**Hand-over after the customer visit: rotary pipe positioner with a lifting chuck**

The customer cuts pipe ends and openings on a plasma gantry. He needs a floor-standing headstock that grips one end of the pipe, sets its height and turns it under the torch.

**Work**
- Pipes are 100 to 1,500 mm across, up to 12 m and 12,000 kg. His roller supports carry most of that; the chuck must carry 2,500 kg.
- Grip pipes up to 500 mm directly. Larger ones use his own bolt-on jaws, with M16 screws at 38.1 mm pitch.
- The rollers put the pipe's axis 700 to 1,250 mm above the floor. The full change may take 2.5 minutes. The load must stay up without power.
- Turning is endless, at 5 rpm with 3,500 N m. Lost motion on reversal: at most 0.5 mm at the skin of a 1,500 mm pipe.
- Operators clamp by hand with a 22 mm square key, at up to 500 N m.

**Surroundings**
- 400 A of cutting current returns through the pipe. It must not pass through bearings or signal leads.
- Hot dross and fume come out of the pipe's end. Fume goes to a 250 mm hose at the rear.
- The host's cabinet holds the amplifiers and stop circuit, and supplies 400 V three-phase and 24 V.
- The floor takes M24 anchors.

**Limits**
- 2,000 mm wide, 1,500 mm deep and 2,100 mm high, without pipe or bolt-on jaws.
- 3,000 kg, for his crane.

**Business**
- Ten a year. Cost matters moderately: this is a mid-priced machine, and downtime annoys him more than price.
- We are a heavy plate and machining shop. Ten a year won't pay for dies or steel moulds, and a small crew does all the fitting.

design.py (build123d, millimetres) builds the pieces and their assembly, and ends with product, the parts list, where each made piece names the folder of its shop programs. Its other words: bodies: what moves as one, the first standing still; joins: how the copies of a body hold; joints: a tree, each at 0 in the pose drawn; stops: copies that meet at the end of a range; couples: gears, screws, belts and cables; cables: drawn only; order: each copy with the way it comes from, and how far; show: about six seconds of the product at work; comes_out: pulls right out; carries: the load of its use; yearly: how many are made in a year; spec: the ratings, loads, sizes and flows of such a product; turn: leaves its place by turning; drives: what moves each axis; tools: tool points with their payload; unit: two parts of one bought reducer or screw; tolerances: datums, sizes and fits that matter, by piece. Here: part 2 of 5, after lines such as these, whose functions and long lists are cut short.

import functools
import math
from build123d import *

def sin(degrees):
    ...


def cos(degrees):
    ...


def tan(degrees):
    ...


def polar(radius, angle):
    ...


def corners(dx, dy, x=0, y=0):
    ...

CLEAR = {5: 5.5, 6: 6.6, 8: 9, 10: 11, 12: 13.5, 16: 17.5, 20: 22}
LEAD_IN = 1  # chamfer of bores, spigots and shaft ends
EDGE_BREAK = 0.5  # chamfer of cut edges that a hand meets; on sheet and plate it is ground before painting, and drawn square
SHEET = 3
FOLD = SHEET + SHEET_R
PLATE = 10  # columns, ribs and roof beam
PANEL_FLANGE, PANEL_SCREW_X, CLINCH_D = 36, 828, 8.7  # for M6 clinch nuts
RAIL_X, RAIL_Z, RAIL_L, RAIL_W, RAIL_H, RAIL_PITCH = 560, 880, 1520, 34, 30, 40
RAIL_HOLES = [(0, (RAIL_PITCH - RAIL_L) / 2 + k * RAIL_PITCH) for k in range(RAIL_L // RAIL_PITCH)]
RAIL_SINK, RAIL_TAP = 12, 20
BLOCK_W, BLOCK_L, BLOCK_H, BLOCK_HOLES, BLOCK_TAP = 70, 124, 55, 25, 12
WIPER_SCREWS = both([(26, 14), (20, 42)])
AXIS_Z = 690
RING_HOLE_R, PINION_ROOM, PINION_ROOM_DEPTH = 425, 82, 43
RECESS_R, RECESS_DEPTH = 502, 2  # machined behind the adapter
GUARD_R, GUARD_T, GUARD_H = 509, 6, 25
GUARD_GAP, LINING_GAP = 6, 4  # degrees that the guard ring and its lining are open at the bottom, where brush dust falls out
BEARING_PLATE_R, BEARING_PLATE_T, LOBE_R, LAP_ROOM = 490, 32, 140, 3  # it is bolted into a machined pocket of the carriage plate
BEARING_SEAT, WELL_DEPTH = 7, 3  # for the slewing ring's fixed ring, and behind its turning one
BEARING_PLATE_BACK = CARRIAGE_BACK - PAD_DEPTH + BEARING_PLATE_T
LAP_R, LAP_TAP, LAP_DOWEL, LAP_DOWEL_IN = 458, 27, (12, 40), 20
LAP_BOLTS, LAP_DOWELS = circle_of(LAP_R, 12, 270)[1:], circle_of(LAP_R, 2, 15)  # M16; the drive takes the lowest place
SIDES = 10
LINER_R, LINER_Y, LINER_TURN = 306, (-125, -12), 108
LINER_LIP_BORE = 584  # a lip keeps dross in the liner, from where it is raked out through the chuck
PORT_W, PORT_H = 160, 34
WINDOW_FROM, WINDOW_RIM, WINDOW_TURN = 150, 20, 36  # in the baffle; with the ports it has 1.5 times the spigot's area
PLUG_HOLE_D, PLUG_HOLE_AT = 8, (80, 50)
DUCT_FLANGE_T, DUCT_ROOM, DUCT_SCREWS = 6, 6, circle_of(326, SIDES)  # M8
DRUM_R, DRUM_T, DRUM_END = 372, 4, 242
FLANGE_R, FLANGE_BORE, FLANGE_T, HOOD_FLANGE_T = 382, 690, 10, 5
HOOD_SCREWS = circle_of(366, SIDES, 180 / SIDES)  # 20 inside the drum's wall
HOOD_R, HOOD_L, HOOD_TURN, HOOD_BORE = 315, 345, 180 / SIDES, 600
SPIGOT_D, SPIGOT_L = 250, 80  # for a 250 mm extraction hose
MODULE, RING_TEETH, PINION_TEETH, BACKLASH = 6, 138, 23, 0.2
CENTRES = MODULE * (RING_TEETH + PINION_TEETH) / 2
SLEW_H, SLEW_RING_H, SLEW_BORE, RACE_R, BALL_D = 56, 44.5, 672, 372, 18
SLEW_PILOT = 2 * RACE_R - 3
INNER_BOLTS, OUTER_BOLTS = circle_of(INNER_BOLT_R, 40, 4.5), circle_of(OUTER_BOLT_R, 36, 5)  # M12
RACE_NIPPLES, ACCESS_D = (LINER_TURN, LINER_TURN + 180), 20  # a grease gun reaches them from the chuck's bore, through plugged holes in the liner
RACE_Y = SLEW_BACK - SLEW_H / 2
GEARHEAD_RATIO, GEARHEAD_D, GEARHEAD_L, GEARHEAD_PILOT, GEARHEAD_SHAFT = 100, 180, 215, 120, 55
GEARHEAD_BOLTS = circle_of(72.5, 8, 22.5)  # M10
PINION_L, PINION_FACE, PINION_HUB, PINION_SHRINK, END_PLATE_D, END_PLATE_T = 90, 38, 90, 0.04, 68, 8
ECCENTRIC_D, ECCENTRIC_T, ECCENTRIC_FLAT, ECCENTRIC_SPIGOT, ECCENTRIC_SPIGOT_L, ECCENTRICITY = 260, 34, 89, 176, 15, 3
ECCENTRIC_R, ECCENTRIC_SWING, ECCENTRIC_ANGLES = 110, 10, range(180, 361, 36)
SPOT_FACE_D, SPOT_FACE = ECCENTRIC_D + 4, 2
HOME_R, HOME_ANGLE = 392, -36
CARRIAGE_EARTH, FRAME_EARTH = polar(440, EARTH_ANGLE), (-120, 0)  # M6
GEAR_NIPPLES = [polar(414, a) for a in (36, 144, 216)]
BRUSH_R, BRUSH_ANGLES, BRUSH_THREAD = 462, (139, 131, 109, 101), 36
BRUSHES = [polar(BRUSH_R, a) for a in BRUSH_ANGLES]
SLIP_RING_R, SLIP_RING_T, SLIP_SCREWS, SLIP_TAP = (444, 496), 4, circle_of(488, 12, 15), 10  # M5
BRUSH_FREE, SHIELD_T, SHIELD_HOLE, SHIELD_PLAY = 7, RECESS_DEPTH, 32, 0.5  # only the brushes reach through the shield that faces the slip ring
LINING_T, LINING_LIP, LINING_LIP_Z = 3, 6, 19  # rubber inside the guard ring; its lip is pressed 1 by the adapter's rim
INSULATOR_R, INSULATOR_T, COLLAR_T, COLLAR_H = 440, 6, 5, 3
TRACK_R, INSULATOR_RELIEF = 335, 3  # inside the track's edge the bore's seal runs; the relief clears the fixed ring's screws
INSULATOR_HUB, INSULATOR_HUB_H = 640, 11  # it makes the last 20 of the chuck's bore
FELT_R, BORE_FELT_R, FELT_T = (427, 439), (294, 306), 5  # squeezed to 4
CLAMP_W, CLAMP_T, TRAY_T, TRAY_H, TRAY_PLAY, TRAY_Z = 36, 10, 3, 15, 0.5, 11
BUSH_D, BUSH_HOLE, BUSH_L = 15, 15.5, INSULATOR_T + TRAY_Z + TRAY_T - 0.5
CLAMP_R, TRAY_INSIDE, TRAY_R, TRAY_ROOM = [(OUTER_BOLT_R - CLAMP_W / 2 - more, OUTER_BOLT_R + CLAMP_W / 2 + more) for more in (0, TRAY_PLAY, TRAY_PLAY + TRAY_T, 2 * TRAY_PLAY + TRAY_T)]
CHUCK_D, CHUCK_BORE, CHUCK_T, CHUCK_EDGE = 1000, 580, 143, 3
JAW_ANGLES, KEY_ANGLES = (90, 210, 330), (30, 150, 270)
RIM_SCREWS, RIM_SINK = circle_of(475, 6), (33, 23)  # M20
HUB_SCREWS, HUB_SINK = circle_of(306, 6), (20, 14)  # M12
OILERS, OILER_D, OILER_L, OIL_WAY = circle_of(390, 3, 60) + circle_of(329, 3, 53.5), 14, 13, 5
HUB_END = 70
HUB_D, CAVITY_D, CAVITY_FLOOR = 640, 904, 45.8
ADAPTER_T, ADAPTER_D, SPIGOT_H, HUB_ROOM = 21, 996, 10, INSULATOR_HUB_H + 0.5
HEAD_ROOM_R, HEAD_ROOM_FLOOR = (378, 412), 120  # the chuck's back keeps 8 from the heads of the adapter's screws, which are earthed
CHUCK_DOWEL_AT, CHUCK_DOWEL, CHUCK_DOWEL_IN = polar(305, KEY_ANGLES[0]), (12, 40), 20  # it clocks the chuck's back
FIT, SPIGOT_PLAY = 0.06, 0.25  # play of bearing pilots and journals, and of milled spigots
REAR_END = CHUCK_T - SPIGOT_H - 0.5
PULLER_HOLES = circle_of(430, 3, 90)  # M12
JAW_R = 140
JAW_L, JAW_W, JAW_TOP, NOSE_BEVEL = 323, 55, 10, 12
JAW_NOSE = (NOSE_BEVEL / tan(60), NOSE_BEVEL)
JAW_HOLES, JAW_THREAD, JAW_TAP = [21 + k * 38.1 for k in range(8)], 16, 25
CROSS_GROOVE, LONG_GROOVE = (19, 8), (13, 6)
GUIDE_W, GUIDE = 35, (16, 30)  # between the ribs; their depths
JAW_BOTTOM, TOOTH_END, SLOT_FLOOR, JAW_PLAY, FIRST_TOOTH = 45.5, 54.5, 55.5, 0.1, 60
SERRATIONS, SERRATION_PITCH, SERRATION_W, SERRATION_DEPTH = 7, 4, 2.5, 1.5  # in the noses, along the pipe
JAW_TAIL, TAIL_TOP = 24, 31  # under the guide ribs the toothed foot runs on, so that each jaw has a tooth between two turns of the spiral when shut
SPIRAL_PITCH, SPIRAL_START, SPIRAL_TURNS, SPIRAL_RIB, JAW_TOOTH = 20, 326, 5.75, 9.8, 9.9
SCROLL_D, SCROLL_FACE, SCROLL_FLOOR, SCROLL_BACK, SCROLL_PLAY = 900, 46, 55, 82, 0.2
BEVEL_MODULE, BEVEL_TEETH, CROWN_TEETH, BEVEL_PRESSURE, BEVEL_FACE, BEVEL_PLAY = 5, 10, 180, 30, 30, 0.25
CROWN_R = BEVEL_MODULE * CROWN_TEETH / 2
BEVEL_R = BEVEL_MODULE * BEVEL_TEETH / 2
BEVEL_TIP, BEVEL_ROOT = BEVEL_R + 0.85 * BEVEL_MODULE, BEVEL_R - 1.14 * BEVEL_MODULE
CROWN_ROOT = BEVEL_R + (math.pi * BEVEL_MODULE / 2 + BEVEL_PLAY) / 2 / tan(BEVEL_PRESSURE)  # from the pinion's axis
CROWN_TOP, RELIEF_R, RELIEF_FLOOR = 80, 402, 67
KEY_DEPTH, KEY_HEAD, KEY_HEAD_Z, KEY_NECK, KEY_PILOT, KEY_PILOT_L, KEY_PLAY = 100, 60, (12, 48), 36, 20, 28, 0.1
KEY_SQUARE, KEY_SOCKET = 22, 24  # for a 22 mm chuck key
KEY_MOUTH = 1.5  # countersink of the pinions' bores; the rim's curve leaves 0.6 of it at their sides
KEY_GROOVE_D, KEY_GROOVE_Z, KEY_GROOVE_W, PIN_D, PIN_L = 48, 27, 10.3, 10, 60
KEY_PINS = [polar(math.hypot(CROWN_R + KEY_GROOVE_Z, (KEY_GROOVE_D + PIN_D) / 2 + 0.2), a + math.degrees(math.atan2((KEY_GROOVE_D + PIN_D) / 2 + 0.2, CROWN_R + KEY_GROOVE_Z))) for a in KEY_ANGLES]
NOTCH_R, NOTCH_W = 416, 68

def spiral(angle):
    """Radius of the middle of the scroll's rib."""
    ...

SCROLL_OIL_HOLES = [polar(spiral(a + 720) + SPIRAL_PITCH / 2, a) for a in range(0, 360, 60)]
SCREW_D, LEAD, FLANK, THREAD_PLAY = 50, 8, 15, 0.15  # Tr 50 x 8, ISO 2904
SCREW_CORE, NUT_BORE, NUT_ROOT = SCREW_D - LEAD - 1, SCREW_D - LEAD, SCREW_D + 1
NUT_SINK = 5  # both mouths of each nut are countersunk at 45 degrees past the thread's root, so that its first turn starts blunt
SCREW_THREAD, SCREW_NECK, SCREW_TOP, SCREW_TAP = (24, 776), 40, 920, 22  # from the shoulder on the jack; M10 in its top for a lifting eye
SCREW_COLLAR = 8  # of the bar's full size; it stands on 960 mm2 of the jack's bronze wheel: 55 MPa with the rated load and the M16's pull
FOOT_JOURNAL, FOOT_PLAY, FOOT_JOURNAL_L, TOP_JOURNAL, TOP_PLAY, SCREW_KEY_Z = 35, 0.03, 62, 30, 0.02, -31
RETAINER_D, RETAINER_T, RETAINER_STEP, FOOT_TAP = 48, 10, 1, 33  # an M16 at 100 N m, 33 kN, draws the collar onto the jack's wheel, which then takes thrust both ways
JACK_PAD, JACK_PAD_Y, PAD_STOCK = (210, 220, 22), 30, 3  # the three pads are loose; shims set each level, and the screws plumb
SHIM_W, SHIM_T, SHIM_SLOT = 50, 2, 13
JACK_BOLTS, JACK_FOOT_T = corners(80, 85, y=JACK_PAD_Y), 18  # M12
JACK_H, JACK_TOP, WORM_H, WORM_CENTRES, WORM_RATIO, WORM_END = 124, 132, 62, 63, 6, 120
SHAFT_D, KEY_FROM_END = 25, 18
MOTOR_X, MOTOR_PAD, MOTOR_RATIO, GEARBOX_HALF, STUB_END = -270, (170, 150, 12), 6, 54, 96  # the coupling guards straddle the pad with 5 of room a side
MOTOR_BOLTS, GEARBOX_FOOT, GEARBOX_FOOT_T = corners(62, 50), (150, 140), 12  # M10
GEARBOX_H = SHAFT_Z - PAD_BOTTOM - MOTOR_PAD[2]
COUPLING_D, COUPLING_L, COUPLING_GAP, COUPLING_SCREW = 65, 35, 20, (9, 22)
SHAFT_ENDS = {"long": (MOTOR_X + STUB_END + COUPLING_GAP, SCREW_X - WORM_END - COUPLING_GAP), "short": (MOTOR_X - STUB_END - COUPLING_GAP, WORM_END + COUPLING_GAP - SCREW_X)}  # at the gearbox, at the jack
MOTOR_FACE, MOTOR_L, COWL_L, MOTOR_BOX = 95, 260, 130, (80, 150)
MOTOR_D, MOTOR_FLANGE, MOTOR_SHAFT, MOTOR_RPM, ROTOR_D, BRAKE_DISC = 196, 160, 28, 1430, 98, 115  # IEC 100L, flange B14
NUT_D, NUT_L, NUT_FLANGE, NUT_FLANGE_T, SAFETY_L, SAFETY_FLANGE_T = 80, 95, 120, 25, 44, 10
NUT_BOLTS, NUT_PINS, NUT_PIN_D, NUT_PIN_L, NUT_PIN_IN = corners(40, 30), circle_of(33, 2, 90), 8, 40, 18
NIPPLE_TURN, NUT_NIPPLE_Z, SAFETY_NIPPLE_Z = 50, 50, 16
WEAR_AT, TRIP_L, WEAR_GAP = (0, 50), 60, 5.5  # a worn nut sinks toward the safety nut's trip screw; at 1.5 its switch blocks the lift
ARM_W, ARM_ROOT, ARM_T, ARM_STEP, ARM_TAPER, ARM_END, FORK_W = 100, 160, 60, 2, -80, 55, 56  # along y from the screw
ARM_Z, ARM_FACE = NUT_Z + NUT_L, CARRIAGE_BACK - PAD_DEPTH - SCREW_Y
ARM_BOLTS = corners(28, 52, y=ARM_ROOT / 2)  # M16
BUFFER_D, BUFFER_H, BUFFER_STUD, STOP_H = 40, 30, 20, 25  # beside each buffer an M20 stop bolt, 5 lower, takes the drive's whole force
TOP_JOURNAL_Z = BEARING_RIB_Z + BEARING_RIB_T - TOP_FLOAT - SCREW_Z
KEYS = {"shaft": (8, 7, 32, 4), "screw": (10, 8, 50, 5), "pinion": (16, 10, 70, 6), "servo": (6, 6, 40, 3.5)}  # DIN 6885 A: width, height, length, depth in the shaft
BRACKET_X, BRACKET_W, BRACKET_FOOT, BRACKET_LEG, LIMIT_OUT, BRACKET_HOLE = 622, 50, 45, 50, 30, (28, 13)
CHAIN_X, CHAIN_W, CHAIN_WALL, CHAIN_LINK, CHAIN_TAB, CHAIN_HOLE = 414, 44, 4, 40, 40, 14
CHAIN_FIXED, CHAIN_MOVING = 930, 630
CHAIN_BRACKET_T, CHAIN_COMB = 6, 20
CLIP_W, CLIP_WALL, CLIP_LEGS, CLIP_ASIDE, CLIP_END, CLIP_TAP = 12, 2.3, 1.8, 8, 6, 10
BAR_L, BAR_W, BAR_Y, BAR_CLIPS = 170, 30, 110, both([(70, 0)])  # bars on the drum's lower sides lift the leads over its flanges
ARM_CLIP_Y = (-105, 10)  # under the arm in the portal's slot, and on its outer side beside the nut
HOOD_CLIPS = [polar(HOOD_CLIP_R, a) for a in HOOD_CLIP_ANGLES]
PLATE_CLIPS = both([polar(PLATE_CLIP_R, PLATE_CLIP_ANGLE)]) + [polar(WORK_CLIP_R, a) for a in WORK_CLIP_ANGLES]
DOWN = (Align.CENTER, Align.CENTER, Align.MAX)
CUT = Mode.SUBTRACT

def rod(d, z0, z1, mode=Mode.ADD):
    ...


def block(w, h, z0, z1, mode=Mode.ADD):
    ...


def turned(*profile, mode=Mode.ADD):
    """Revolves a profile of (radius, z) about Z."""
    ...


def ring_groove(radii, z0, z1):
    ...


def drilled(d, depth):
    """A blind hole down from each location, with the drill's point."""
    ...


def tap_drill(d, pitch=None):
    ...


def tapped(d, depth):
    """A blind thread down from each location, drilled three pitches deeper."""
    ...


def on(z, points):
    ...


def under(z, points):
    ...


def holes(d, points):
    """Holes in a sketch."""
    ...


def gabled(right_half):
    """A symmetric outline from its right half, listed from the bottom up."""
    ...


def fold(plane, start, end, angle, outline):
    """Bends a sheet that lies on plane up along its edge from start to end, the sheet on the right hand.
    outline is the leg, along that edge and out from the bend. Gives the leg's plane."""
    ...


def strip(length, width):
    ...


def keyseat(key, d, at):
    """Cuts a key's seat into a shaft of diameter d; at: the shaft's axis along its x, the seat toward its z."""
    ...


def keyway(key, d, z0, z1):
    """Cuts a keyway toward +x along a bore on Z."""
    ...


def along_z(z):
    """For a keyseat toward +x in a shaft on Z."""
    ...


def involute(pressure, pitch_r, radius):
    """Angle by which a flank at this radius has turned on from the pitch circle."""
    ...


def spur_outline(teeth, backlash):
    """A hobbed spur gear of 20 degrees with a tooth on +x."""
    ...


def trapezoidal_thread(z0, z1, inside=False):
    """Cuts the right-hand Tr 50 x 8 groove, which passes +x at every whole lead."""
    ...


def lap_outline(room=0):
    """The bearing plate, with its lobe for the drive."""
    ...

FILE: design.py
def decagon(to_side, corner_r=0, turn=0, mode=Mode.ADD):
    """A ten-sided outline with a side facing +x."""
    with BuildSketch(mode=Mode.PRIVATE) as outline:
        RegularPolygon(to_side, SIDES, major_radius=False, rotation=180 / SIDES + turn)
        if corner_r:
            fillet(outline.vertices(), corner_r)
    add(outline.sketch_local, mode=mode)


ECCENTRIC_AT = (-ECCENTRICITY, -CENTRES)
ECCENTRIC_SCREWS = [(ECCENTRIC_AT[0] + x, ECCENTRIC_AT[1] + y) for x, y in (polar(ECCENTRIC_R, a) for a in ECCENTRIC_ANGLES)]
HOME_AT = polar(HOME_R, HOME_ANGLE)


def make_bearing_plate():
    seat, top = (SLEW_PILOT + FIT) / 2, BEARING_PLATE_T
    floor, well = top - BEARING_SEAT, top - WELL_DEPTH
    with BuildPart() as plate:
        with BuildSketch():
            add(lap_outline())
            decagon(LINER_R + DUCT_ROOM, FOLD, mode=CUT)
            holes(CLEAR[16], LAP_BOLTS)
            holes(LAP_DOWEL[0], LAP_DOWELS)
            holes(12, INNER_BOLTS + ECCENTRIC_SCREWS + [HOME_AT])
            holes(8, GEAR_NIPPLES + DUCT_SCREWS)
            holes(6, [CARRIAGE_EARTH])
            holes(BRUSH_THREAD, BRUSHES)
            holes(ECCENTRIC_SPIGOT, [ECCENTRIC_AT])
        extrude(amount=top)
        turned((0, floor), (seat, floor), (seat, well - LEAD_IN), (seat + LEAD_IN, well), (RING_HOLE_R, well), (RING_HOLE_R, top), (0, top), mode=CUT)
        with Locations(ECCENTRIC_AT):
            rod(SPOT_FACE_D, 0, SPOT_FACE, CUT)
        with under(0, PLATE_CLIPS):
            tapped(5, CLIP_TAP)
    return plate.part


def make_duct_flange():
    """Liner and drum are welded to it, and the whole is screwed to the bearing plate from behind."""
    with BuildPart() as flange:
        with BuildSketch():
            decagon(DRUM_R, 2 * DRUM_T)
            decagon(LINER_R, FOLD, mode=CUT)
            holes(CLEAR[8], DUCT_SCREWS)
        extrude(amount=DUCT_FLANGE_T)
    return flange.part


def open_ring(gap, *profile):
    """Revolves a profile of (radius, z) about Z, but for a gap of so many degrees at the bottom."""
    plane = Plane.XZ.rotated((0, 0, gap / 2 - 90))
    with BuildSketch(plane, mode=Mode.PRIVATE) as section:
        Polygon(*profile, align=None)
    revolve(plane.from_local_coords(section.sketch_local), Axis.Z, 360 - gap)


def make_guard_ring():
    with BuildPart() as ring:
        open_ring(GUARD_GAP, (GUARD_R - GUARD_T, 0), (GUARD_R, 0), (GUARD_R, GUARD_H), (GUARD_R - GUARD_T, GUARD_H))
    return ring.part


SHIELD_R = (INSULATOR_R, RECESS_R - SHIELD_PLAY)


def make_slip_ring_shield():
    """It fills the carriage plate's recess outside the felt, so that the slip ring faces no earthed metal."""
    with BuildPart() as shield:
        with BuildSketch():
            Circle(SHIELD_R[1])
            Circle(SHIELD_R[0], mode=CUT)
            holes(SHIELD_HOLE, BRUSHES)
        extrude(amount=SHIELD_T)
    return shield.part


def half_drum(to_side, wall, length):
    """Half of a ten-sided shell, from the middle of one side to the middle of the opposite one."""
    with BuildSketch(mode=Mode.PRIVATE) as section:
        decagon(to_side, 2 * wall)
        decagon(to_side - wall, wall, mode=CUT)
        split(bisect_by=Plane.ZX)
    extrude(section.sketch_local, length)


LINER_L = LINER_Y[1] - LINER_Y[0]


def liner_half():
    half_drum(LINER_R, SHEET, LINER_L)
    with across(0, LINER_Y[1] - RACE_Y):  # half of each hole for the grease gun
        rod(ACCESS_D, -DRUM_R, DRUM_R, CUT)


def make_plain_liner():
    with BuildPart() as liner:
        liner_half()
        with Locations([Rot(0, 0, 180 - LINER_TURN) * Pos(LINER_R, side * PLUG_HOLE_AT[0], PLUG_HOLE_AT[1] + 8) * Rot(0, 90, 0) for side in (-1, 1)]):
            Hole(PLUG_HOLE_D / 2, FOLD)
    return liner.part


def make_ported_liner():
    with BuildPart() as liner:
        liner_half()
        with Locations([Rot(0, 0, k * 360 / SIDES) * Pos(LINER_R, 0) for k in range(1, SIDES // 2)]):  # ports beside the baffle
            block(4 * SHEET, PORT_W, 0, PORT_H, CUT)
    return liner.part


def make_liner_lip():
    with BuildPart() as lip:
        with BuildSketch():
            decagon(LINER_R, FOLD)
            Circle(LINER_LIP_BORE / 2, mode=CUT)
        extrude(amount=SHEET)
    return lip.part


def make_baffle():
    with BuildPart() as baffle:
        with BuildSketch():
            decagon(LINER_R, FOLD)
            with BuildSketch(mode=CUT) as window:
                decagon(LINER_R - WINDOW_RIM)
                split(bisect_by=Plane((*polar(WINDOW_FROM, WINDOW_TURN), 0), z_dir=polar(1, WINDOW_TURN)))
                fillet(window.vertices(), 10)
        extrude(amount=SHEET)
    return baffle.part


def make_drum_half():
    with BuildPart() as drum:
        half_drum(DRUM_R, DRUM_T, DRUM_END - BEARING_PLATE_BACK - DUCT_FLANGE_T)
    return drum.part


def make_clip_bar():
    with BuildPart() as bar:
        with BuildSketch():
            RectangleRounded(BAR_L, BAR_W, 4)
            holes(5, BAR_CLIPS)
        extrude(amount=PLATE)
    return bar.part


def make_drum_flange():
    with BuildPart() as flange:
        with BuildSketch():
            decagon(FLANGE_R, 12)
            Circle(FLANGE_BORE / 2, mode=CUT)
            holes(6, HOOD_SCREWS)
        extrude(amount=FLANGE_T)
    return flange.part


def make_hood_flange():
    with BuildPart() as flange:
        with BuildSketch():
            decagon(FLANGE_R, 12)
            Circle(HOOD_BORE / 2, mode=CUT)
            holes(CLEAR[6], HOOD_SCREWS)
            holes(5, HOOD_CLIPS)
        extrude(amount=HOOD_FLANGE_T)
    return flange.part


def make_hood_half():
    with BuildPart() as hood:
        half_drum(HOOD_R, SHEET, HOOD_L)
    return hood.part


def make_spigot():
    with BuildPart() as spigot:
        with BuildSketch():
            Circle(SPIGOT_D / 2)
            Circle(SPIGOT_D / 2 - SHEET, mode=CUT)
        extrude(amount=SPIGOT_L)
    return spigot.part


def make_hood_back():
    with BuildPart() as disc:
        with BuildSketch():
            decagon(HOOD_R, FOLD)
            Circle(SPIGOT_D / 2 - SHEET, mode=CUT)
        extrude(amount=SHEET)
    return disc.part


CHAIN_BRACKET_SCREWS = [HOOD_SCREWS[0], HOOD_SCREWS[-1]]
PLAIN_HOOD_SCREWS = [(x, z) for x, z in HOOD_SCREWS if abs(x) < HOOD_R]
CHAIN_END_SCREWS = [(CHAIN_X + side * CHAIN_HOLE, CHAIN_MOVING - AXIS_Z - CHAIN_TAB / 2) for side in (-1, 1)]


def make_chain_bracket():
    """Above the end link it keeps out of the chain's lane."""
    (x, reach), outer, link = HOOD_SCREWS[0], CHAIN_X + CHAIN_W / 2, CHAIN_MOVING - AXIS_Z + CHAIN_LINK
    with BuildPart() as bracket:
        with BuildSketch() as outline:
            Polygon((x - 10, -reach - 12), (outer, -reach - 12), (outer, link), (FLANGE_R, link), (FLANGE_R, reach + 12), (x - 10, reach + 12), align=None)
            fillet(outline.vertices(), 4)
            holes(CLEAR[6], CHAIN_BRACKET_SCREWS)
            holes(6, CHAIN_END_SCREWS)
        extrude(amount=CHAIN_BRACKET_T)
    return bracket.part


# Lift drive

ARM_PROFILE = [(ARM_FACE, 0), (ARM_END, 0), (ARM_END, ARM_T), (ARM_TAPER, ARM_T), (ARM_TAPER, ARM_T + ARM_STEP), (ARM_FACE + 15, ARM_ROOT), (ARM_FACE, ARM_ROOT)]
ARM_TAP = 30


def make_lift_arm():
    """Its origin is where the screw passes its underside."""
    with BuildPart() as arm:
        with BuildSketch(Plane.YZ):
            Polygon(*ARM_PROFILE, align=None)
        extrude(amount=ARM_W / 2, both=True)
        with BuildSketch():
            with Locations((0, ARM_END)):
                SlotCenterToCenter(2 * ARM_END, FORK_W, rotation=90)
            with Locations(NUT_BOLTS):
                Circle(CLEAR[10] / 2)
        extrude(amount=ARM_T, mode=CUT)
        with Locations([Pos(x, ARM_FACE, z) * Rot(90, 0, 0) for x, z in ARM_BOLTS]):
            tapped(16, ARM_TAP)
        with under(0, [(0, ARM_CLIP_Y[0])]):
            tapped(5, CLIP_TAP)
        with Locations([Pos(side * ARM_W / 2, ARM_CLIP_Y[1], ARM_T / 2) * Rot(0, side * 90, 0) for side in (1, -1)]):
            tapped(5, CLIP_TAP)
    return arm.part


SCREW_RUNOUT = (SCREW_D - SCREW_NECK) / 2


def make_lift_screw():
    foot, neck, top, c = (FOOT_JOURNAL - FOOT_PLAY) / 2, SCREW_NECK / 2, (TOP_JOURNAL - TOP_PLAY) / 2, LEAD_IN
    z0, z1 = SCREW_THREAD
    with BuildPart() as screw:
        turned((0, -FOOT_JOURNAL_L), (foot - c, -FOOT_JOURNAL_L), (foot, c - FOOT_JOURNAL_L), (foot, 0), (SCREW_D / 2, 0), (SCREW_D / 2, SCREW_COLLAR), (neck, SCREW_COLLAR),
               (neck, z0), (SCREW_D / 2, z0 + SCREW_RUNOUT), (SCREW_D / 2, z1 - SCREW_RUNOUT), (neck, z1),
               (neck, TOP_JOURNAL_Z), (top, TOP_JOURNAL_Z), (top, SCREW_TOP - c), (top - c, SCREW_TOP), (0, SCREW_TOP))
        trapezoidal_thread(z0, z1)
        keyseat("screw", FOOT_JOURNAL, along_z(SCREW_KEY_Z))
        with Locations((0, 0, SCREW_TOP)):
            tapped(10, SCREW_TAP)
        with under(-FOOT_JOURNAL_L, [(0, 0)]):
            tapped(16, FOOT_TAP)
    return screw.part


def make_screw_retainer():
    with BuildPart() as retainer:
        rod(RETAINER_D, 0, RETAINER_T)
        Hole(CLEAR[16] / 2)
    return retainer.part


NIPPLE_TAP = 9


def nipple_place(z):
    return Rot(0, 0, NIPPLE_TURN) * Pos(NUT_D / 2, 0, z) * Rot(0, 90, 0)


def grease_way(z):
    with Locations(nipple_place(z)):
        rod(tap_drill(8, 1), -NUT_D / 2, 0, CUT)
        rod(8, -NIPPLE_TAP, 0, CUT)


def threaded_nut(length, flange):
    """The body of a working or safety nut, flange up."""
    bore, mouth, neck, c = NUT_BORE / 2, NUT_BORE / 2 + NUT_SINK, length - flange, LEAD_IN
    turned((bore, NUT_SINK), (mouth, 0), (NUT_D / 2 - c, 0), (NUT_D / 2, c), (NUT_D / 2, neck), (NUT_FLANGE / 2, neck), (NUT_FLANGE / 2, length - c), (NUT_FLANGE / 2 - c, length), (mouth, length), (bore, length - NUT_SINK))
    trapezoidal_thread(0, length, inside=True)


def make_lift_nut():
    with BuildPart() as nut:
        threaded_nut(NUT_L, NUT_FLANGE_T)
        with on(NUT_L, NUT_BOLTS):
            Hole(5, NUT_FLANGE_T)
        with on(NUT_L, [WEAR_AT]):
            Hole(6, NUT_FLANGE_T)
        with under(0, NUT_PINS):
            drilled(NUT_PIN_D, NUT_PIN_IN)
        grease_way(NUT_NIPPLE_Z)
    return nut.part


def make_safety_nut():
    """Runs unloaded under the working nut, and catches it if its thread wears through.
    The two are set at their gap on a stub of the screw and scribed with one line, from which each is drilled; they are marked and stay a pair."""
    with BuildPart() as nut:
        threaded_nut(SAFETY_L, SAFETY_FLANGE_T)
        with on(SAFETY_L, NUT_PINS):
            drilled(NUT_PIN_D + 0.2, NUT_PIN_L - NUT_PIN_IN + 2)
        with on(SAFETY_L, [WEAR_AT]):
            Hole(4, SAFETY_FLANGE_T)
        grease_way(SAFETY_NIPPLE_Z)
    return nut.part


SHAFT_L = {name: abs(ends[1] - ends[0]) for name, ends in SHAFT_ENDS.items()}


def line_shaft(length):
    """x = 0 is its end at the gearbox."""
    with BuildPart() as shaft:
        with across():
            rod(SHAFT_D, 0, length)
        keyseat("shaft", SHAFT_D, Pos(KEY_FROM_END, 0, 0))
    return shaft.part


def make_cross_shaft():
    return line_shaft(SHAFT_L["long"])


def make_short_shaft():
    return line_shaft(SHAFT_L["short"])


def make_switch_bracket():
    """Its foot lies on the portal's back; x = 0 is the outside of its leg."""
    with BuildPart() as bracket:
        with BuildSketch():
            Polygon((-BRACKET_FOOT, -BRACKET_W / 2), (-FOLD, -BRACKET_W / 2), (-FOLD, BRACKET_W / 2), (-BRACKET_FOOT, BRACKET_W / 2), align=None)
            holes(CLEAR[6], [(-BRACKET_HOLE[0], side * BRACKET_HOLE[1]) for side in (-1, 1)])
        extrude(amount=SHEET)
        fold(Plane.XY, (-FOLD, BRACKET_W / 2), (-FOLD, -BRACKET_W / 2), 90, strip(BRACKET_W, BRACKET_LEG - FOLD))
        with BuildSketch(Plane.YZ):
            with Locations((0, LIMIT_OUT)):
                SlotCenterToCenter(16, 12.5)
        extrude(amount=-SHEET, mode=CUT)
    return bracket.part


# Rotation drive

ECCENTRIC_SINK, GEARHEAD_BORE = (17, 12), GEARHEAD_PILOT + 0.03
GEARHEAD_SCREWS = [(ECCENTRICITY + x, y) for x, y in GEARHEAD_BOLTS]


def make_eccentric_flange():
    """Turning it in its slots moves the pinion 0.5 into or out of the ring's teeth, which takes up all their play."""
    spigot, top, c = (ECCENTRIC_SPIGOT - SPIGOT_PLAY) / 2, ECCENTRIC_T + ECCENTRIC_SPIGOT_L, LEAD_IN
    with BuildPart() as flange:
        turned((0, 0), (ECCENTRIC_D / 2, 0), (ECCENTRIC_D / 2, ECCENTRIC_T), (spigot, ECCENTRIC_T), (spigot, top - c), (spigot - c, top), (0, top))
        split(bisect_by=Plane.XZ.offset(-ECCENTRIC_FLAT))
        with BuildSketch():
            for angle in ECCENTRIC_ANGLES:
                SlotArc(CenterArc((0, 0), ECCENTRIC_R, angle - ECCENTRIC_SWING, 2 * ECCENTRIC_SWING, mode=Mode.PRIVATE), CLEAR[12])
            with Locations((ECCENTRICITY, 0)):
                Circle(GEARHEAD_BORE / 2)
        extrude(amount=top, mode=CUT)
        with on(top, GEARHEAD_SCREWS):
            CounterBoreHole(CLEAR[10] / 2, ECCENTRIC_SINK[0] / 2, ECCENTRIC_SINK[1])
    return flange.part


PINION_BORE = GEARHEAD_SHAFT - PINION_SHRINK  # it is warmed and shrunk on, so that reversing loads don't work the key


def make_drive_pinion():
    bore, c, teeth = PINION_BORE / 2, LEAD_IN, PINION_L - PINION_FACE
    with BuildPart() as pinion:
        extrude(Pos(0, 0, teeth) * spur_outline(PINION_TEETH, BACKLASH), PINION_FACE, dir=(0, 0, 1))
        rod(PINION_HUB, 0, teeth)
        turned((0, 0), (bore + c, 0), (bore, c), (bore, PINION_L - END_PLATE_T), (END_PLATE_D / 2 + 1, PINION_L - END_PLATE_T), (END_PLATE_D / 2 + 1, PINION_L), (0, PINION_L), mode=CUT)
        keyway("pinion", GEARHEAD_SHAFT, 0, PINION_L - END_PLATE_T)
    return pinion.part


COUNTERSINK = {5: (11.2, 3), 10: (22.4, 6)}  # ISO 10642: head, key
END_PLATE_SINK = COUNTERSINK[10][0]


def make_end_plate():
    with BuildPart() as plate:
        rod(END_PLATE_D, 0, END_PLATE_T)
        with Locations((0, 0, END_PLATE_T)):
            CounterSinkHole(CLEAR[10] / 2, END_PLATE_SINK / 2, counter_sink_angle=90)
    return plate.part


SLEW_SPIGOT = 2 * RACE_R + 3
COLLAR_BORE = SLEW_SPIGOT - 2 * COLLAR_T


def make_adapter():
    """z = 0 lies on the insulating ring, over whose hub it goes; its spigot enters the chuck.
    It is clocked true before its screws are tightened, and so is the chuck on its spigot."""
    bore, seat, rim, front, top, c = CHUCK_BORE / 2, INSULATOR_HUB / 2, ADAPTER_D / 2, (CAVITY_D - SPIGOT_PLAY) / 2, ADAPTER_T + SPIGOT_H, LEAD_IN
    with BuildPart() as adapter:
        turned((bore, HUB_ROOM), (seat, HUB_ROOM), (seat, c), (seat + c, 0), (rim - c, 0), (rim, c), (rim, ADAPTER_T), (front, ADAPTER_T), (front, top - c), (front - c, top), (bore, top))
        ring_groove(TRAY_ROOM, TRAY_Z, top)
        with Locations(OUTER_BOLTS):
            Hole(BUSH_HOLE / 2)
        with Locations(RIM_SCREWS):
            Hole(10)
        with under(0, SLIP_SCREWS):
            tapped(5, SLIP_TAP)
    return adapter.part


COLLAR_D, INSULATOR_PILOT = SLEW_SPIGOT - SPIGOT_PLAY, INSULATOR_HUB - SPIGOT_PLAY


def make_insulating_ring():
    """z = 0 lies on the slewing ring, in which its collar centres it. It covers the adapter's back from bore to slip ring, and both felt seals run on it."""
    bore, hub, top = CHUCK_BORE / 2, INSULATOR_PILOT / 2, INSULATOR_T + INSULATOR_HUB_H
    with BuildPart() as ring:
        turned((bore, -COLLAR_H), (COLLAR_D / 2, -COLLAR_H), (COLLAR_D / 2, 0), (INSULATOR_R, 0), (INSULATOR_R, INSULATOR_T), (hub, INSULATOR_T), (hub, top), (bore, top))
        ring_groove((TRACK_R, COLLAR_BORE / 2), -COLLAR_H, INSULATOR_RELIEF)
        with Locations(OUTER_BOLTS):
            Hole(BUSH_HOLE / 2)
    return ring.part


def make_insulating_tray():
    """It lies in the adapter's groove, and holds the clamp ring off floor and walls."""
    with BuildPart() as tray:
        with BuildSketch():
            Circle(TRAY_R[1])
            Circle(TRAY_R[0], mode=CUT)
            holes(BUSH_HOLE, OUTER_BOLTS)
        extrude(amount=TRAY_H)
        ring_groove(TRAY_INSIDE, TRAY_T, TRAY_H)
    return tray.part


def make_clamp_ring():
    with BuildPart() as ring:
        with BuildSketch():
            Circle(CLAMP_R[1])
            Circle(CLAMP_R[0], mode=CUT)
            holes(CLEAR[12], OUTER_BOLTS)
        extrude(amount=CLAMP_T)
    return ring.part


def make_slip_ring():
    """z = 0 is the brushes' track; its other face lies on bright steel."""
    with BuildPart() as ring:
        with BuildSketch():
            Circle(SLIP_RING_R[1])
            Circle(SLIP_RING_R[0], mode=CUT)
        extrude(amount=SLIP_RING_T)
        with under(0, SLIP_SCREWS):
            CounterSinkHole(CLEAR[5] / 2, COUNTERSINK[5][0] / 2, counter_sink_angle=90)
    return ring.part


# Chuck: z = 0 is its face, and the body lies below


def radial(angle, radius=0, depth=0):
    """z points outward along a radius of the chuck, x toward its face."""
    return Location(Plane((*polar(radius, angle), -depth), x_dir=(0, 0, 1), z_dir=polar(1, angle)))


def make_chuck_body():
    bore, rim, hub, cavity, e, c = CHUCK_BORE / 2, CHUCK_D / 2, HUB_D / 2, CAVITY_D / 2, CHUCK_EDGE, LEAD_IN
    with BuildPart() as body:
        turned((bore + e, 0), (rim - e, 0), (rim, -e), (rim, EDGE_BREAK - CHUCK_T), (rim - EDGE_BREAK, -CHUCK_T), (cavity + c, -CHUCK_T), (cavity, c - CHUCK_T), (cavity, -CAVITY_FLOOR), (hub, -CAVITY_FLOOR), (hub, -HUB_END), (bore, -HUB_END), (bore, -e))
        with Locations([Rot(0, 0, a) * Pos((bore + rim) / 2, 0) for a in JAW_ANGLES]):
            length = rim - bore + 20
            block(length, JAW_W, -GUIDE[0], 0, CUT)
            block(length, GUIDE_W, -GUIDE[1], -GUIDE[0], CUT)
            block(length, JAW_W, -SLOT_FLOOR, -GUIDE[1], CUT)
        with Locations(RIM_SCREWS):
            CounterBoreHole(CLEAR[20] / 2, RIM_SINK[0] / 2, RIM_SINK[1])
        with Locations(HUB_SCREWS):
            CounterBoreHole(CLEAR[12] / 2, HUB_SINK[0] / 2, HUB_SINK[1])
        with Locations(OILERS):
            CounterBoreHole(OIL_WAY / 2, OILER_D / 2, OILER_L)
        with under(-CHUCK_T, KEY_PINS):
            drilled(PIN_D, PIN_L + 1)
        with Locations([radial(a, depth=KEY_DEPTH) for a in KEY_ANGLES]):
            rod(KEY_HEAD, cavity - 10, rim + 1, CUT)
            with Locations((0, 0, rim)):
                Cone(KEY_HEAD / 2, KEY_HEAD / 2 + KEY_MOUTH, KEY_MOUTH, align=DOWN, mode=CUT)
        with under(-HUB_END, [CHUCK_DOWEL_AT]):
            drilled(CHUCK_DOWEL[0], CHUCK_DOWEL_IN + 2)
        with BuildSketch(*[Plane.YZ.rotated((0, 0, a)) for a in JAW_ANGLES]):  # the edges of the jaws' ways and of the counterbores are broken
            Polygon(*gabled([(JAW_W / 2, -EDGE_BREAK), (JAW_W / 2 + EDGE_BREAK, 0)]), align=None)
        extrude(amount=rim, mode=CUT)
        for points, d in ((RIM_SCREWS, RIM_SINK[0]), (HUB_SCREWS, HUB_SINK[0]), (OILERS, OILER_D)):
            with Locations(points):
                Cone(d / 2, d / 2 + EDGE_BREAK, EDGE_BREAK, align=DOWN, mode=CUT)
    return body.part

def make_chuck_back():
    bore, rim, lip, face = CHUCK_BORE / 2, (CAVITY_D - SPIGOT_PLAY) / 2, HUB_D / 2 - 1, SCROLL_BACK + SCROLL_PLAY
    with BuildPart() as ring:
        turned((bore, -HUB_END), (lip, -HUB_END), (lip, -face), (rim - LEAD_IN, -face), (rim, -face - LEAD_IN), (rim, -REAR_END), (bore, -REAR_END))
        ring_groove(HEAD_ROOM_R, -REAR_END, -HEAD_ROOM_FLOOR)
        with BuildSketch(Plane.XY.offset(-REAR_END)):
            with PolarLocations(NOTCH_R + NOTCH_W / 2, len(KEY_ANGLES), KEY_ANGLES[0]):  # room for the pinions' teeth
                RectangleRounded(NOTCH_W, NOTCH_W, 11)
            with Locations(HUB_SCREWS + PULLER_HOLES):
                Circle(6)
        extrude(amount=REAR_END, mode=CUT)
        with Locations([radial(a, NOTCH_R, KEY_DEPTH) for a in KEY_ANGLES]):
            drilled(KEY_PILOT, KEY_PILOT_L + 2)
        with on(-HUB_END, [CHUCK_DOWEL_AT]):
            drilled(CHUCK_DOWEL[0], CHUCK_DOWEL_IN + 2)
    return ring.part


def spiral_rib():
    """The scroll's rib seen from its face: arcs of 45 degrees along an Archimedean spiral, with round ends."""
    end, half = SPIRAL_TURNS * 360, SPIRAL_RIB / 2
    with BuildSketch(mode=Mode.PRIVATE) as rib:
        with BuildLine():
            for side in (-half, half):
                for start in range(0, round(end), 45):
                    ThreePointArc([polar(spiral(a) + side, a) for a in (start, start + 22.5, start + 45)])
            for a, way in ((0, -1), (end, 1)):
                ThreePointArc(polar(spiral(a) - half, a), Vector(polar(spiral(a), a)) + Vector(polar(half, a + 90 * way)), polar(spiral(a) + half, a))
        make_face()
    return rib.sketch_local


SCROLL_BORE, SCROLL_OIL_D = HUB_D + SCROLL_PLAY, 6.6


def crown_root(radius):
    """Depth of the root of the scroll's bevel teeth; it aims at the pinions' common apex."""
    return KEY_DEPTH - CROWN_ROOT * radius / CROWN_R


def make_scroll():
    bore, rim, inner = SCROLL_BORE / 2, SCROLL_D / 2, CROWN_R - BEVEL_FACE
    with BuildPart(mode=Mode.PRIVATE) as gap:
        lean = math.degrees(math.atan(CROWN_ROOT / CROWN_R))
        with BuildSketch(Plane((inner, 0, -crown_root(inner)), x_dir=(0, 1, 0), z_dir=(1, 0, 0)).offset(-3)):
            Polygon((0, -3 * tan(lean)), (-13 * tan(BEVEL_PRESSURE), -13 - 3 * tan(lean)), (13 * tan(BEVEL_PRESSURE), -13 - 3 * tan(lean)), align=None)
        extrude(amount=BEVEL_FACE + 6, dir=(cos(lean), 0, sin(lean)))
    with BuildPart() as scroll:
        turned((bore, -SCROLL_FLOOR), (rim, -SCROLL_FLOOR), (rim, -CROWN_TOP), (inner, -CROWN_TOP), (inner, -RELIEF_FLOOR), (RELIEF_R, -RELIEF_FLOOR), (RELIEF_R, -SCROLL_BACK), (bore, -SCROLL_BACK))
        with PolarLocations(0, CROWN_TEETH):
            add(gap.part, mode=CUT)
        with on(-SCROLL_FLOOR, SCROLL_OIL_HOLES):
            Hole(SCROLL_OIL_D / 2)
        extrude(Pos(0, 0, -SCROLL_FLOOR) * spiral_rib(), SCROLL_FLOOR - SCROLL_FACE, dir=(0, 0, 1))
    return scroll.part


def bevel_gap():
    """One gap between a bevel pinion's teeth at their large end, about +x."""
    base = BEVEL_R * cos(BEVEL_PRESSURE)
    radii = [base + (BEVEL_TIP + 1 - base) * (k / 6) ** 1.5 for k in range(7)]
    half = [90 / BEVEL_TEETH + math.degrees(BEVEL_PLAY / 2 / BEVEL_R) + involute(BEVEL_PRESSURE, BEVEL_R, r) for r in radii]
    with BuildSketch(mode=Mode.PRIVATE) as gap:
        with BuildLine():
            for side in (-1, 1):
                Spline([polar(r, side * a) for r, a in zip(radii, half)])
            ThreePointArc(polar(base, -half[0]), (BEVEL_ROOT, 0), polar(base, half[0]))
            ThreePointArc(polar(radii[-1], -half[-1]), (radii[-1], 0), polar(radii[-1], half[-1]))
        make_face()
    return gap.sketch_local.face()


def bevel_scale(z):
    return (CROWN_R + z) / CROWN_R


def make_key_pinion():
    """z = 0 is the large end of its teeth; the chuck key enters from above."""
    head, pilot, c = (KEY_HEAD - KEY_PLAY) / 2, (KEY_PILOT - KEY_PLAY) / 2, LEAD_IN
    low, top, end = KEY_HEAD_Z[0], KEY_HEAD_Z[1], -BEVEL_FACE - KEY_PILOT_L
    g0, g1 = KEY_GROOVE_Z - KEY_GROOVE_W / 2, KEY_GROOVE_Z + KEY_GROOVE_W / 2
    with BuildPart(mode=Mode.PRIVATE) as gap:
        loft([Pos(0, 0, z) * bevel_gap().scale(bevel_scale(z), about=(0, 0, 0)) for z in (-BEVEL_FACE - 1, 1)], ruled=True)
    with BuildPart() as pinion:
        turned((0, end), (pilot - c, end), (pilot, end + c), (pilot, -BEVEL_FACE), (BEVEL_TIP * bevel_scale(-BEVEL_FACE), -BEVEL_FACE), (BEVEL_TIP, 0), (KEY_NECK / 2, 0), (KEY_NECK / 2, low), (head, low),
               (head, g0), (KEY_GROOVE_D / 2, g0), (KEY_GROOVE_D / 2, g1), (head, g1), (head, top - c), (head - c, top), (0, top))
        with PolarLocations(0, BEVEL_TEETH, 180 / BEVEL_TEETH):
            add(gap.part, mode=CUT)
        with Locations((0, 0, top)):
            drilled(KEY_SQUARE, KEY_SOCKET + 3)
            block(KEY_SQUARE, KEY_SQUARE, -KEY_SOCKET, 0, CUT)
    return pinion.part


def jaw_teeth(number):
    """The teeth under a jaw, which fit the spiral from its tightest to its widest turn. Each jaw's lie a third of a pitch further out."""
    first = (spiral(JAW_ANGLES[number - 1]) + SPIRAL_PITCH / 2 - JAW_R - FIRST_TOOTH) % SPIRAL_PITCH + FIRST_TOOTH
    lean = SPIRAL_PITCH / 2 / math.pi
    with BuildSketch(mode=Mode.PRIVATE) as tooth:
        with Locations((JAW_TOOTH / 2 - SPIRAL_START, lean)):
            Circle(SPIRAL_START)
        with Locations((-JAW_TOOTH / 2 - SCROLL_D / 2, lean)):
            Circle(SCROLL_D / 2, mode=CUT)
        Rectangle(SPIRAL_PITCH, JAW_W - JAW_PLAY, mode=Mode.INTERSECT)
    with BuildSketch(mode=Mode.PRIVATE) as teeth:
        with Locations([(first + k * SPIRAL_PITCH, 0) for k in range(int((JAW_L + JAW_TAIL - first - JAW_TOOTH / 2) / SPIRAL_PITCH) + 1)]):
            add(tooth.sketch_local)
    return teeth.sketch_local


GUIDE_PLAY = 0.25
SERRATION_Y = [(k - (SERRATIONS - 1) / 2) * SERRATION_PITCH for k in range(SERRATIONS)]


def master_jaw(number):
    """x = 0 is its inner end."""
    half = (JAW_W - JAW_PLAY) / 2
    with BuildPart() as jaw:
        with BuildSketch(Plane.XY.offset(-JAW_BOTTOM)):
            Polygon((0, JAW_NOSE[1] - half), (JAW_NOSE[0], -half), (JAW_L, -half), (JAW_L, half), (JAW_NOSE[0], half), (0, half - JAW_NOSE[1]), align=None)
            with Locations([(0, y) for y in SERRATION_Y]):
                Rectangle(2 * SERRATION_DEPTH, SERRATION_W, mode=CUT)
        extrude(amount=JAW_BOTTOM + JAW_TOP)
        with Locations([(JAW_L / 2, side * (GUIDE_W + JAW_W - 2 * GUIDE_PLAY) / 2) for side in (-1, 1)]):
            block(JAW_L, JAW_W, -GUIDE[1] - GUIDE_PLAY / 2, -GUIDE[0] + GUIDE_PLAY / 2, CUT)
        with Locations((JAW_L / 2, 0)):
            block(JAW_L, LONG_GROOVE[0], JAW_TOP - LONG_GROOVE[1], JAW_TOP, CUT)
        with Locations([(x, 0) for x in JAW_HOLES[1:-1]]):
            block(CROSS_GROOVE[0], JAW_W, JAW_TOP - CROSS_GROOVE[1], JAW_TOP, CUT)
        with Locations((JAW_HOLES[0], 0), (JAW_HOLES[-1], 0)):
            rod(CROSS_GROOVE[0], JAW_TOP - CROSS_GROOVE[1], JAW_TOP, CUT)
        with Locations([(x, 0, JAW_TOP) for x in JAW_HOLES]):
            tapped(JAW_THREAD, JAW_TAP)
        with Locations((JAW_L + JAW_TAIL / 2, 0)):
            block(JAW_TAIL, 2 * half, -JAW_BOTTOM, -TAIL_TOP)
        extrude(Pos(0, 0, -TOOTH_END) * jaw_teeth(number), TOOTH_END - JAW_BOTTOM, dir=(0, 0, 1))
    return jaw.part


def make_first_jaw():
    return master_jaw(1)


def make_second_jaw():
    return master_jaw(2)


def make_third_jaw():
    return master_jaw(3)


# Bought pieces

SOCKET_HEAD = {5: (8.5, 4), 6: (10, 5), 8: (13, 6), 10: (16, 8), 12: (18, 10), 16: (24, 14), 20: (30, 17)}  # ISO 4762: head, key
BUTTON_HEAD = {5: (9.5, 2.75, 3), 6: (10.5, 3.3, 4), 8: (14, 4.4, 5)}  # ISO 7380: head, height, key
HEXAGON_HEAD = {8: (13, 5.3), 12: (18, 7.5), 20: (30, 12.5)}  # ISO 4017: spanner, height
THIN_NUT = {8: 4, 12: 6, 20: 10}  # ISO 4035


def hexagon(across, z0, z1, mode=Mode.ADD):
    with BuildSketch(mode=Mode.PRIVATE) as outline:
        RegularPolygon(across / 2, 6, major_radius=False)
    extrude(Pos(0, 0, z0) * outline.sketch_local, z1 - z0, mode=mode)


def shank(d, length):
    return [(0, -length), (d / 2 - 0.6, -length), (d / 2, 0.6 - length), (d / 2, 0)]


def make_socket_screw(d, length):
    head, key = SOCKET_HEAD[d]
    with BuildPart() as screw:
        turned(*shank(d, length), (head / 2, 0), (head / 2, 0.9 * d), (0.44 * head, d), (0, d))
        hexagon(key, 0.45 * d, d, CUT)
    return screw.part


def make_button_screw(d, length):
    head, height, key = BUTTON_HEAD[d]
    with BuildPart() as screw:
        turned(*shank(d, length), (head / 2, 0), (head / 2, 0.15 * height), (0.45 * head, 0.4 * height), (0.35 * head, 0.75 * height), (0.24 * head, height), (0, height))
        hexagon(key, 0.35 * height, height, CUT)
    return screw.part


def make_countersunk_screw(d, length):
    head, key = COUNTERSINK[d]
    with BuildPart() as screw:
        turned(*shank(d, length)[:3], (d / 2, (d - head) / 2), (head / 2, 0), (0, 0))
        hexagon(key, -0.44 * d, 0, CUT)
    return screw.part


def make_hexagon_bolt(d, length):
    with BuildPart() as bolt:
        turned(*shank(d, length), (0, 0))
        hexagon(HEXAGON_HEAD[d][0], 0, HEXAGON_HEAD[d][1])
    return bolt.part


def make_set_screw(d, length):
    with BuildPart() as screw:
        turned(*shank(d, length), (0, 0))
        hexagon(d / 2, -0.55 * length, 0, CUT)
    return screw.part


def make_hexagon_nut(d, height):
    with BuildPart() as nut:
        hexagon(HEXAGON_HEAD[d][0], 0, height)
        Hole(d / 2)
    return nut.part


WASHER_T = 2.5  # ISO 7089 M12


def make_washer():
    with BuildPart() as washer:
        rod(24, 0, WASHER_T)
        Hole(6.5)
    return washer.part


def make_shim():
    with BuildPart() as shim:
        with BuildSketch():
            RectangleRounded(SHIM_W, SHIM_W, 4)
            with Locations((0, SHIM_W / 2)):
                SlotCenterToCenter(SHIM_W, SHIM_SLOT, rotation=90, mode=CUT)
        extrude(amount=SHIM_T)
    return shim.part


def make_insulating_bush():
    with BuildPart() as bush:
        rod(BUSH_D, 0, BUSH_L)
        Hole(6.25)
    return bush.part


def make_felt_seal(radii):
    with BuildPart() as seal:
        rod(2 * radii[1], 0, FELT_T)
        Hole(radii[0])
    return seal.part


def make_guard_lining():
    wall = GUARD_R - GUARD_T
    face, lip = wall - LINING_T, wall - LINING_LIP
    with BuildPart() as lining:
        open_ring(LINING_GAP, (face, 0), (wall, 0), (wall, GUARD_H), (face, GUARD_H), (lip, LINING_LIP_Z + 0.5), (lip, LINING_LIP_Z - 0.5), (face, LINING_LIP_Z - 2))
    return lining.part


def make_clip(d):
    """Its screw stands at the origin, and its lead runs along x."""
    aside, height = d / 2 + CLIP_ASIDE, d / 2 + CLIP_WALL
    with BuildPart() as clip:
        with BuildSketch(Plane.YZ):
            Polygon((-CLIP_END, 0), (aside, 0), (aside, CLIP_LEGS), (-CLIP_END, CLIP_LEGS), align=None)
            with Locations((aside, height)):
                Circle(height)
                Circle(d / 2, mode=CUT)
        extrude(amount=CLIP_W / 2, both=True)
        Hole(CLEAR[5] / 2, CLIP_LEGS)
    return clip.part


ACCESS_CAP_D, ACCESS_CAP_H = 24, 1.5
PRONGS, PRONG_T, PRONG_L, PRONG_GAP, PRONG_BARB, PRONG_CREST = 12, 0.3, 7.5, 2.5, 0.25, 6


def make_blanking_plug():
    """All steel, since hot dross falls on it. z = 0 lies on the liner's inner face, and its prongs spring out behind the sheet."""
    seat, cap, t = ACCESS_D / 2, ACCESS_CAP_D / 2, PRONG_T
    prong = [(seat, SHEET), (seat + PRONG_BARB, PRONG_CREST), (seat - PRONG_BARB, PRONG_L)]
    with BuildPart() as plug:
        turned((0, -ACCESS_CAP_H), (seat, -ACCESS_CAP_H), (cap, -2 * t), (cap, 0), (seat, 0), *prong, *[(r - t, z) for r, z in reversed(prong)], (seat - t, t - ACCESS_CAP_H), (0, t - ACCESS_CAP_H))
        with BuildSketch():
            with PolarLocations(seat, PRONGS):
                Rectangle(PRONG_GAP, PRONG_GAP)
        extrude(amount=PRONG_L, mode=CUT)
    return plug.part


def make_dowel(d, length):
    with BuildPart() as pin:
        rod(d, 0, length)
        chamfer(pin.edges().filter_by(GeomType.CIRCLE), d / 10)
    return pin.part


def make_pull_dowel():
    """ISO 8735; a slide hammer screws into its lower end."""
    with BuildPart() as pin:
        add(make_dowel(PIN_D, PIN_L))
        with under(0, [(0, 0)]):
            tapped(6, 10)
    return pin.part


def make_clinch_nut():
    with BuildPart() as nut:
        rod(11, 0, 4)
        rod(CLINCH_D, -0.9, 0)
        Hole(3)
    return nut.part


LUG_T, LUG_TUBE, LUG_END, LOCK_WASHER_T = 1.7, 5.5, 18, 1.6


def make_ring_terminal():
    """6 mm2 for M6; its lead leaves toward +x."""
    with BuildPart() as lug:
        with BuildSketch():
            Circle(5)
            Rectangle(LUG_END - 8, LUG_TUBE, align=(Align.MIN, Align.CENTER))
            Circle(3.2, mode=CUT)
        extrude(amount=LUG_T)
        with across(0, LUG_TUBE / 2):
            rod(LUG_TUBE, LUG_END - 9, LUG_END)
            rod(3.8, LUG_END - 8, LUG_END, CUT)
    return lug.part


def make_lock_washer():
    """DIN 127 B M6, pressed flat."""
    with BuildPart() as washer:
        rod(11.8, 0, LOCK_WASHER_T)
        Hole(3.05)
        with Locations((5, 0)):
            block(6, 0.5, 0, LOCK_WASHER_T, CUT)
    return washer.part


def make_key(key):
    width, height, length, _ = KEYS[key]
    with BuildPart() as bar:
        with BuildSketch():
            SlotOverall(length, width)
        extrude(amount=height)
    return bar.part


# Grease nipple DIN 71412 A
NIPPLE_D = 8  # thread, major diameter
NIPPLE_DEEP = 5.5  # length of the thread
NIPPLE_AF = 9  # hexagon, across flats
NIPPLE_BODY = 3  # height of the hexagon
NIPPLE_ANGLE = 0  # the head's lean from the thread's axis
NIPPLE_Z = 3  # height at which the head's axis leaves the thread's
NIPPLE_OUT = 0  # along the head's axis to its foot
NIPPLE_HEAD = 6.5  # diameter of the head's bead, which the coupler grips


def make_grease_nipple():
    lean = math.radians(NIPPLE_ANGLE)
    along = (math.sin(lean), 0, math.cos(lean))
    with BuildPart() as nipple:
        Cylinder(NIPPLE_D / 2, NIPPLE_DEEP, align=(Align.CENTER, Align.CENTER, Align.MAX))
        chamfer(nipple.edges().group_by(Axis.Z)[0], 0.6)
        with BuildSketch():
            RegularPolygon(NIPPLE_AF / 2, 6, major_radius=False, rotation=30)  # a flat faces +x
        extrude(amount=NIPPLE_BODY)
        with BuildSketch(Plane(origin=(0, 0, NIPPLE_Z), x_dir=(along[2], 0, -along[0]), z_dir=(0, -1, 0))):  # half the head
            f = NIPPLE_OUT
            Polygon((0, 0), (3, 0), (3, f), (2.45, f + 1.4), (2.45, f + 2.8), (NIPPLE_HEAD / 2, f + 3.8), (NIPPLE_HEAD / 2, f + 4.9), (1.6, f + 7.5), (0, f + 7.5), align=None)
        revolve(axis=Axis((0, 0, NIPPLE_Z), along))
        with Locations(Plane(origin=(0, 0, NIPPLE_Z), x_dir=(along[2], 0, -along[0]), z_dir=along).offset(NIPPLE_OUT + 7.5)):
            Cylinder(1, 1, mode=Mode.SUBTRACT)
            with Locations((0, 0, -0.9)):
                Sphere(0.9)  # the ball that closes it
        with Locations((0, 0, -NIPPLE_DEEP)):
            Cylinder(1.25, NIPPLE_DEEP + NIPPLE_Z, align=(Align.CENTER, Align.CENTER, Align.MIN), mode=Mode.SUBTRACT)
    return nipple.part


def make_ball_oiler():
    with BuildPart() as oiler:
        turned((0, 0), (OILER_D / 2 - 1, 0), (OILER_D / 2, 1), (OILER_D / 2, OILER_L - 1), (OILER_D / 2 - 1.5, OILER_L - 1), (2, OILER_L - 4), (1.2, OILER_L - 3), (0, OILER_L - 2.6))
    return oiler.part


def make_buffer():
    with BuildPart() as buffer:
        turned(*shank(8, BUFFER_STUD), (BUFFER_D / 2, 0), (BUFFER_D / 2, BUFFER_H - 3), (BUFFER_D / 2 - 3, BUFFER_H), (0, BUFFER_H))
    return buffer.part


def rail_section(play=0):
    half, top = RAIL_W / 2 + play, RAIL_H + play
    return gabled([(half, 0), (half, 8), (half - 5, 13), (half - 5, 17), (half, 22), (half, top - 4), (half - 4, top)])


def make_rail():
    with BuildPart() as rail:
        with BuildSketch(Plane.XZ):
            Polygon(*rail_section(), align=None)
        extrude(amount=RAIL_L / 2, both=True)
        with on(RAIL_H, RAIL_HOLES):
            CounterBoreHole(CLEAR[8] / 2, 7, RAIL_SINK, RAIL_H)
    return rail.part


def make_guide_block():
    with BuildPart() as guide:
        block(BLOCK_W, BLOCK_L - 34, 6.5, BLOCK_H)
        block(BLOCK_W - 3, BLOCK_L, 7, BLOCK_H - 6)  # end caps with wipers
        with BuildSketch(Plane.XZ):
            Polygon(*rail_section(0.05), align=None)
        extrude(amount=BLOCK_L, both=True, mode=CUT)
        with on(BLOCK_H, corners(BLOCK_HOLES, BLOCK_HOLES)):
            rod(8, -BLOCK_TAP, 0, CUT)
        with Locations(Pos(0, -BLOCK_L / 2, 42) * Rot(90, 0, 0)):  # its grease nipple
            rod(9, 0, 4)
            rod(6.5, 4, 12)
        with Locations([Pos(x, side * BLOCK_L / 2, z) * Rot(-side * 90, 0, 0) for x, z in WIPER_SCREWS for side in (1, -1)]):
            rod(5.5, 0, 2.5)
    return guide.part


def across(y=0, z=0):
    """Features on Z turned to lie along x."""
    return Locations(Pos(0, y, z) * Rot(0, 90, 0))


WHEEL_D, WORM_D = 96, 29


def make_jack_housing():
    with BuildPart() as housing:
        with BuildSketch():
            with Locations((0, JACK_PAD_Y)):
                RectangleRounded(JACK_PAD[0] - 20, JACK_PAD[1] - 20, 14)
            holes(CLEAR[12], JACK_BOLTS)
        extrude(amount=JACK_FOOT_T)
        turned((0, JACK_FOOT_T), (66, JACK_FOOT_T), (64, JACK_H - 24), (48, JACK_H - 14), (46, JACK_H), (0, JACK_H))
        with Locations((0, WORM_CENTRES)):
            block(110, 50, JACK_FOOT_T, WORM_H)
        with across(WORM_CENTRES, WORM_H):
            rod(72, -70, 70)
            rod(WORM_D + 4, -44, 44, CUT)
            rod(SHAFT_D + FIT, -70, 70, CUT)
        rod(WHEEL_D + 6, WORM_H - 18.1, WORM_H + 18.1, CUT)
        rod(60 + FIT, JACK_FOOT_T, JACK_H, CUT)
        rod(RETAINER_D + 4, 0, JACK_FOOT_T, CUT)
    return housing.part


def make_jack_wheel():
    step = JACK_TOP - FOOT_JOURNAL_L - RETAINER_STEP
    with BuildPart() as wheel:
        rod(60, JACK_FOOT_T, JACK_TOP)
        rod(WHEEL_D, WORM_H - 18, WORM_H + 18)
        rod(RETAINER_D + 2, JACK_FOOT_T, step, CUT)
        rod(FOOT_JOURNAL, step, JACK_TOP, CUT)
        keyway("screw", FOOT_JOURNAL, step, JACK_TOP)
    return wheel.part


def make_jack_worm():
    with BuildPart() as worm:
        with across():
            rod(SHAFT_D, -WORM_END, WORM_END)
            rod(WORM_D, -43.9, 43.9)
        for side in (-1, 1):
            keyseat("shaft", SHAFT_D, Pos(side * (WORM_END - KEY_FROM_END), 0, 0))
    return worm.part


CLAW_BORE, CLAW_ANGLE, CLAW_ROOM, SLIT = 34, 30, 2.5, 2


def sectors(bore, angle, count, first, z0, z1):
    with BuildSketch(mode=Mode.PRIVATE) as outline:
        with PolarLocations(0, count, first):
            Polygon((0, 0), polar(COUPLING_D, -angle / 2), polar(COUPLING_D, angle / 2), align=None)
        Circle(COUPLING_D / 2, mode=Mode.INTERSECT)
        Circle(bore / 2, mode=CUT)
    extrude(Pos(0, 0, z0) * outline.sketch_local, z1 - z0, dir=(0, 0, 1))


def make_coupling():
    """One slit clamping hub: its claws stand on z = 0, and its keyway and its screw's head face +x."""
    seat, out = COUPLING_SCREW
    with BuildPart() as hub:
        rod(COUPLING_D, -COUPLING_L, 0)
        sectors(CLAW_BORE, CLAW_ANGLE, 4, 22.5, 0, COUPLING_GAP - CLAW_ROOM)
        rod(SHAFT_D, -COUPLING_L, 0, CUT)
        keyway("shaft", SHAFT_D, -COUPLING_L, 0)
        with Locations((0, COUPLING_D / 2)):
            block(SLIT, COUPLING_D, -COUPLING_L, 0, CUT)
        with across(out, -COUPLING_L / 2):
            rod(14, seat, COUPLING_D, CUT)
            rod(CLEAR[8], 0, seat, CUT)
            rod(8, -COUPLING_D, 0, CUT)
    return hub.part


def make_coupling_spider():
    with BuildPart() as spider:
        rod(CLAW_BORE - 1, 0, COUPLING_GAP)
        sectors(CLAW_BORE - 2, 45 - CLAW_ANGLE, 8, 0, CLAW_ROOM, COUPLING_GAP - CLAW_ROOM)
        Hole(SHAFT_D / 2 + 1)
    return spider.part


def make_lift_gearbox():
    """Its origin lies on the output shaft."""
    with BuildPart() as housing:
        with BuildSketch(Plane.XY.offset(-GEARBOX_H)):
            RectangleRounded(*GEARBOX_FOOT, 10)
            holes(CLEAR[10], MOTOR_BOLTS)
        extrude(amount=GEARBOX_FOOT_T)
        with BuildSketch(Plane.YZ):
            with Locations((0, 18)):
                RectangleRounded(2 * GEARBOX_H, 2 * GEARBOX_H + 24, 16)
        extrude(amount=48, both=True)
        with across():
            rod(95, -GEARBOX_HALF, GEARBOX_HALF)
            rod(WHEEL_D + 6, -18.1, 18.1, CUT)
            rod(45 + FIT, -GEARBOX_HALF, GEARBOX_HALF, CUT)
        with Locations(Pos(0, 0, WORM_CENTRES) * Rot(-90, 0, 0)):
            rod(90, 60, MOTOR_FACE - 10)
            rod(MOTOR_FLANGE, MOTOR_FACE - 10, MOTOR_FACE)
            rod(WORM_D + 4, -44, 44, CUT)
            rod(MOTOR_SHAFT + FIT, -62, MOTOR_FACE, CUT)
    return housing.part
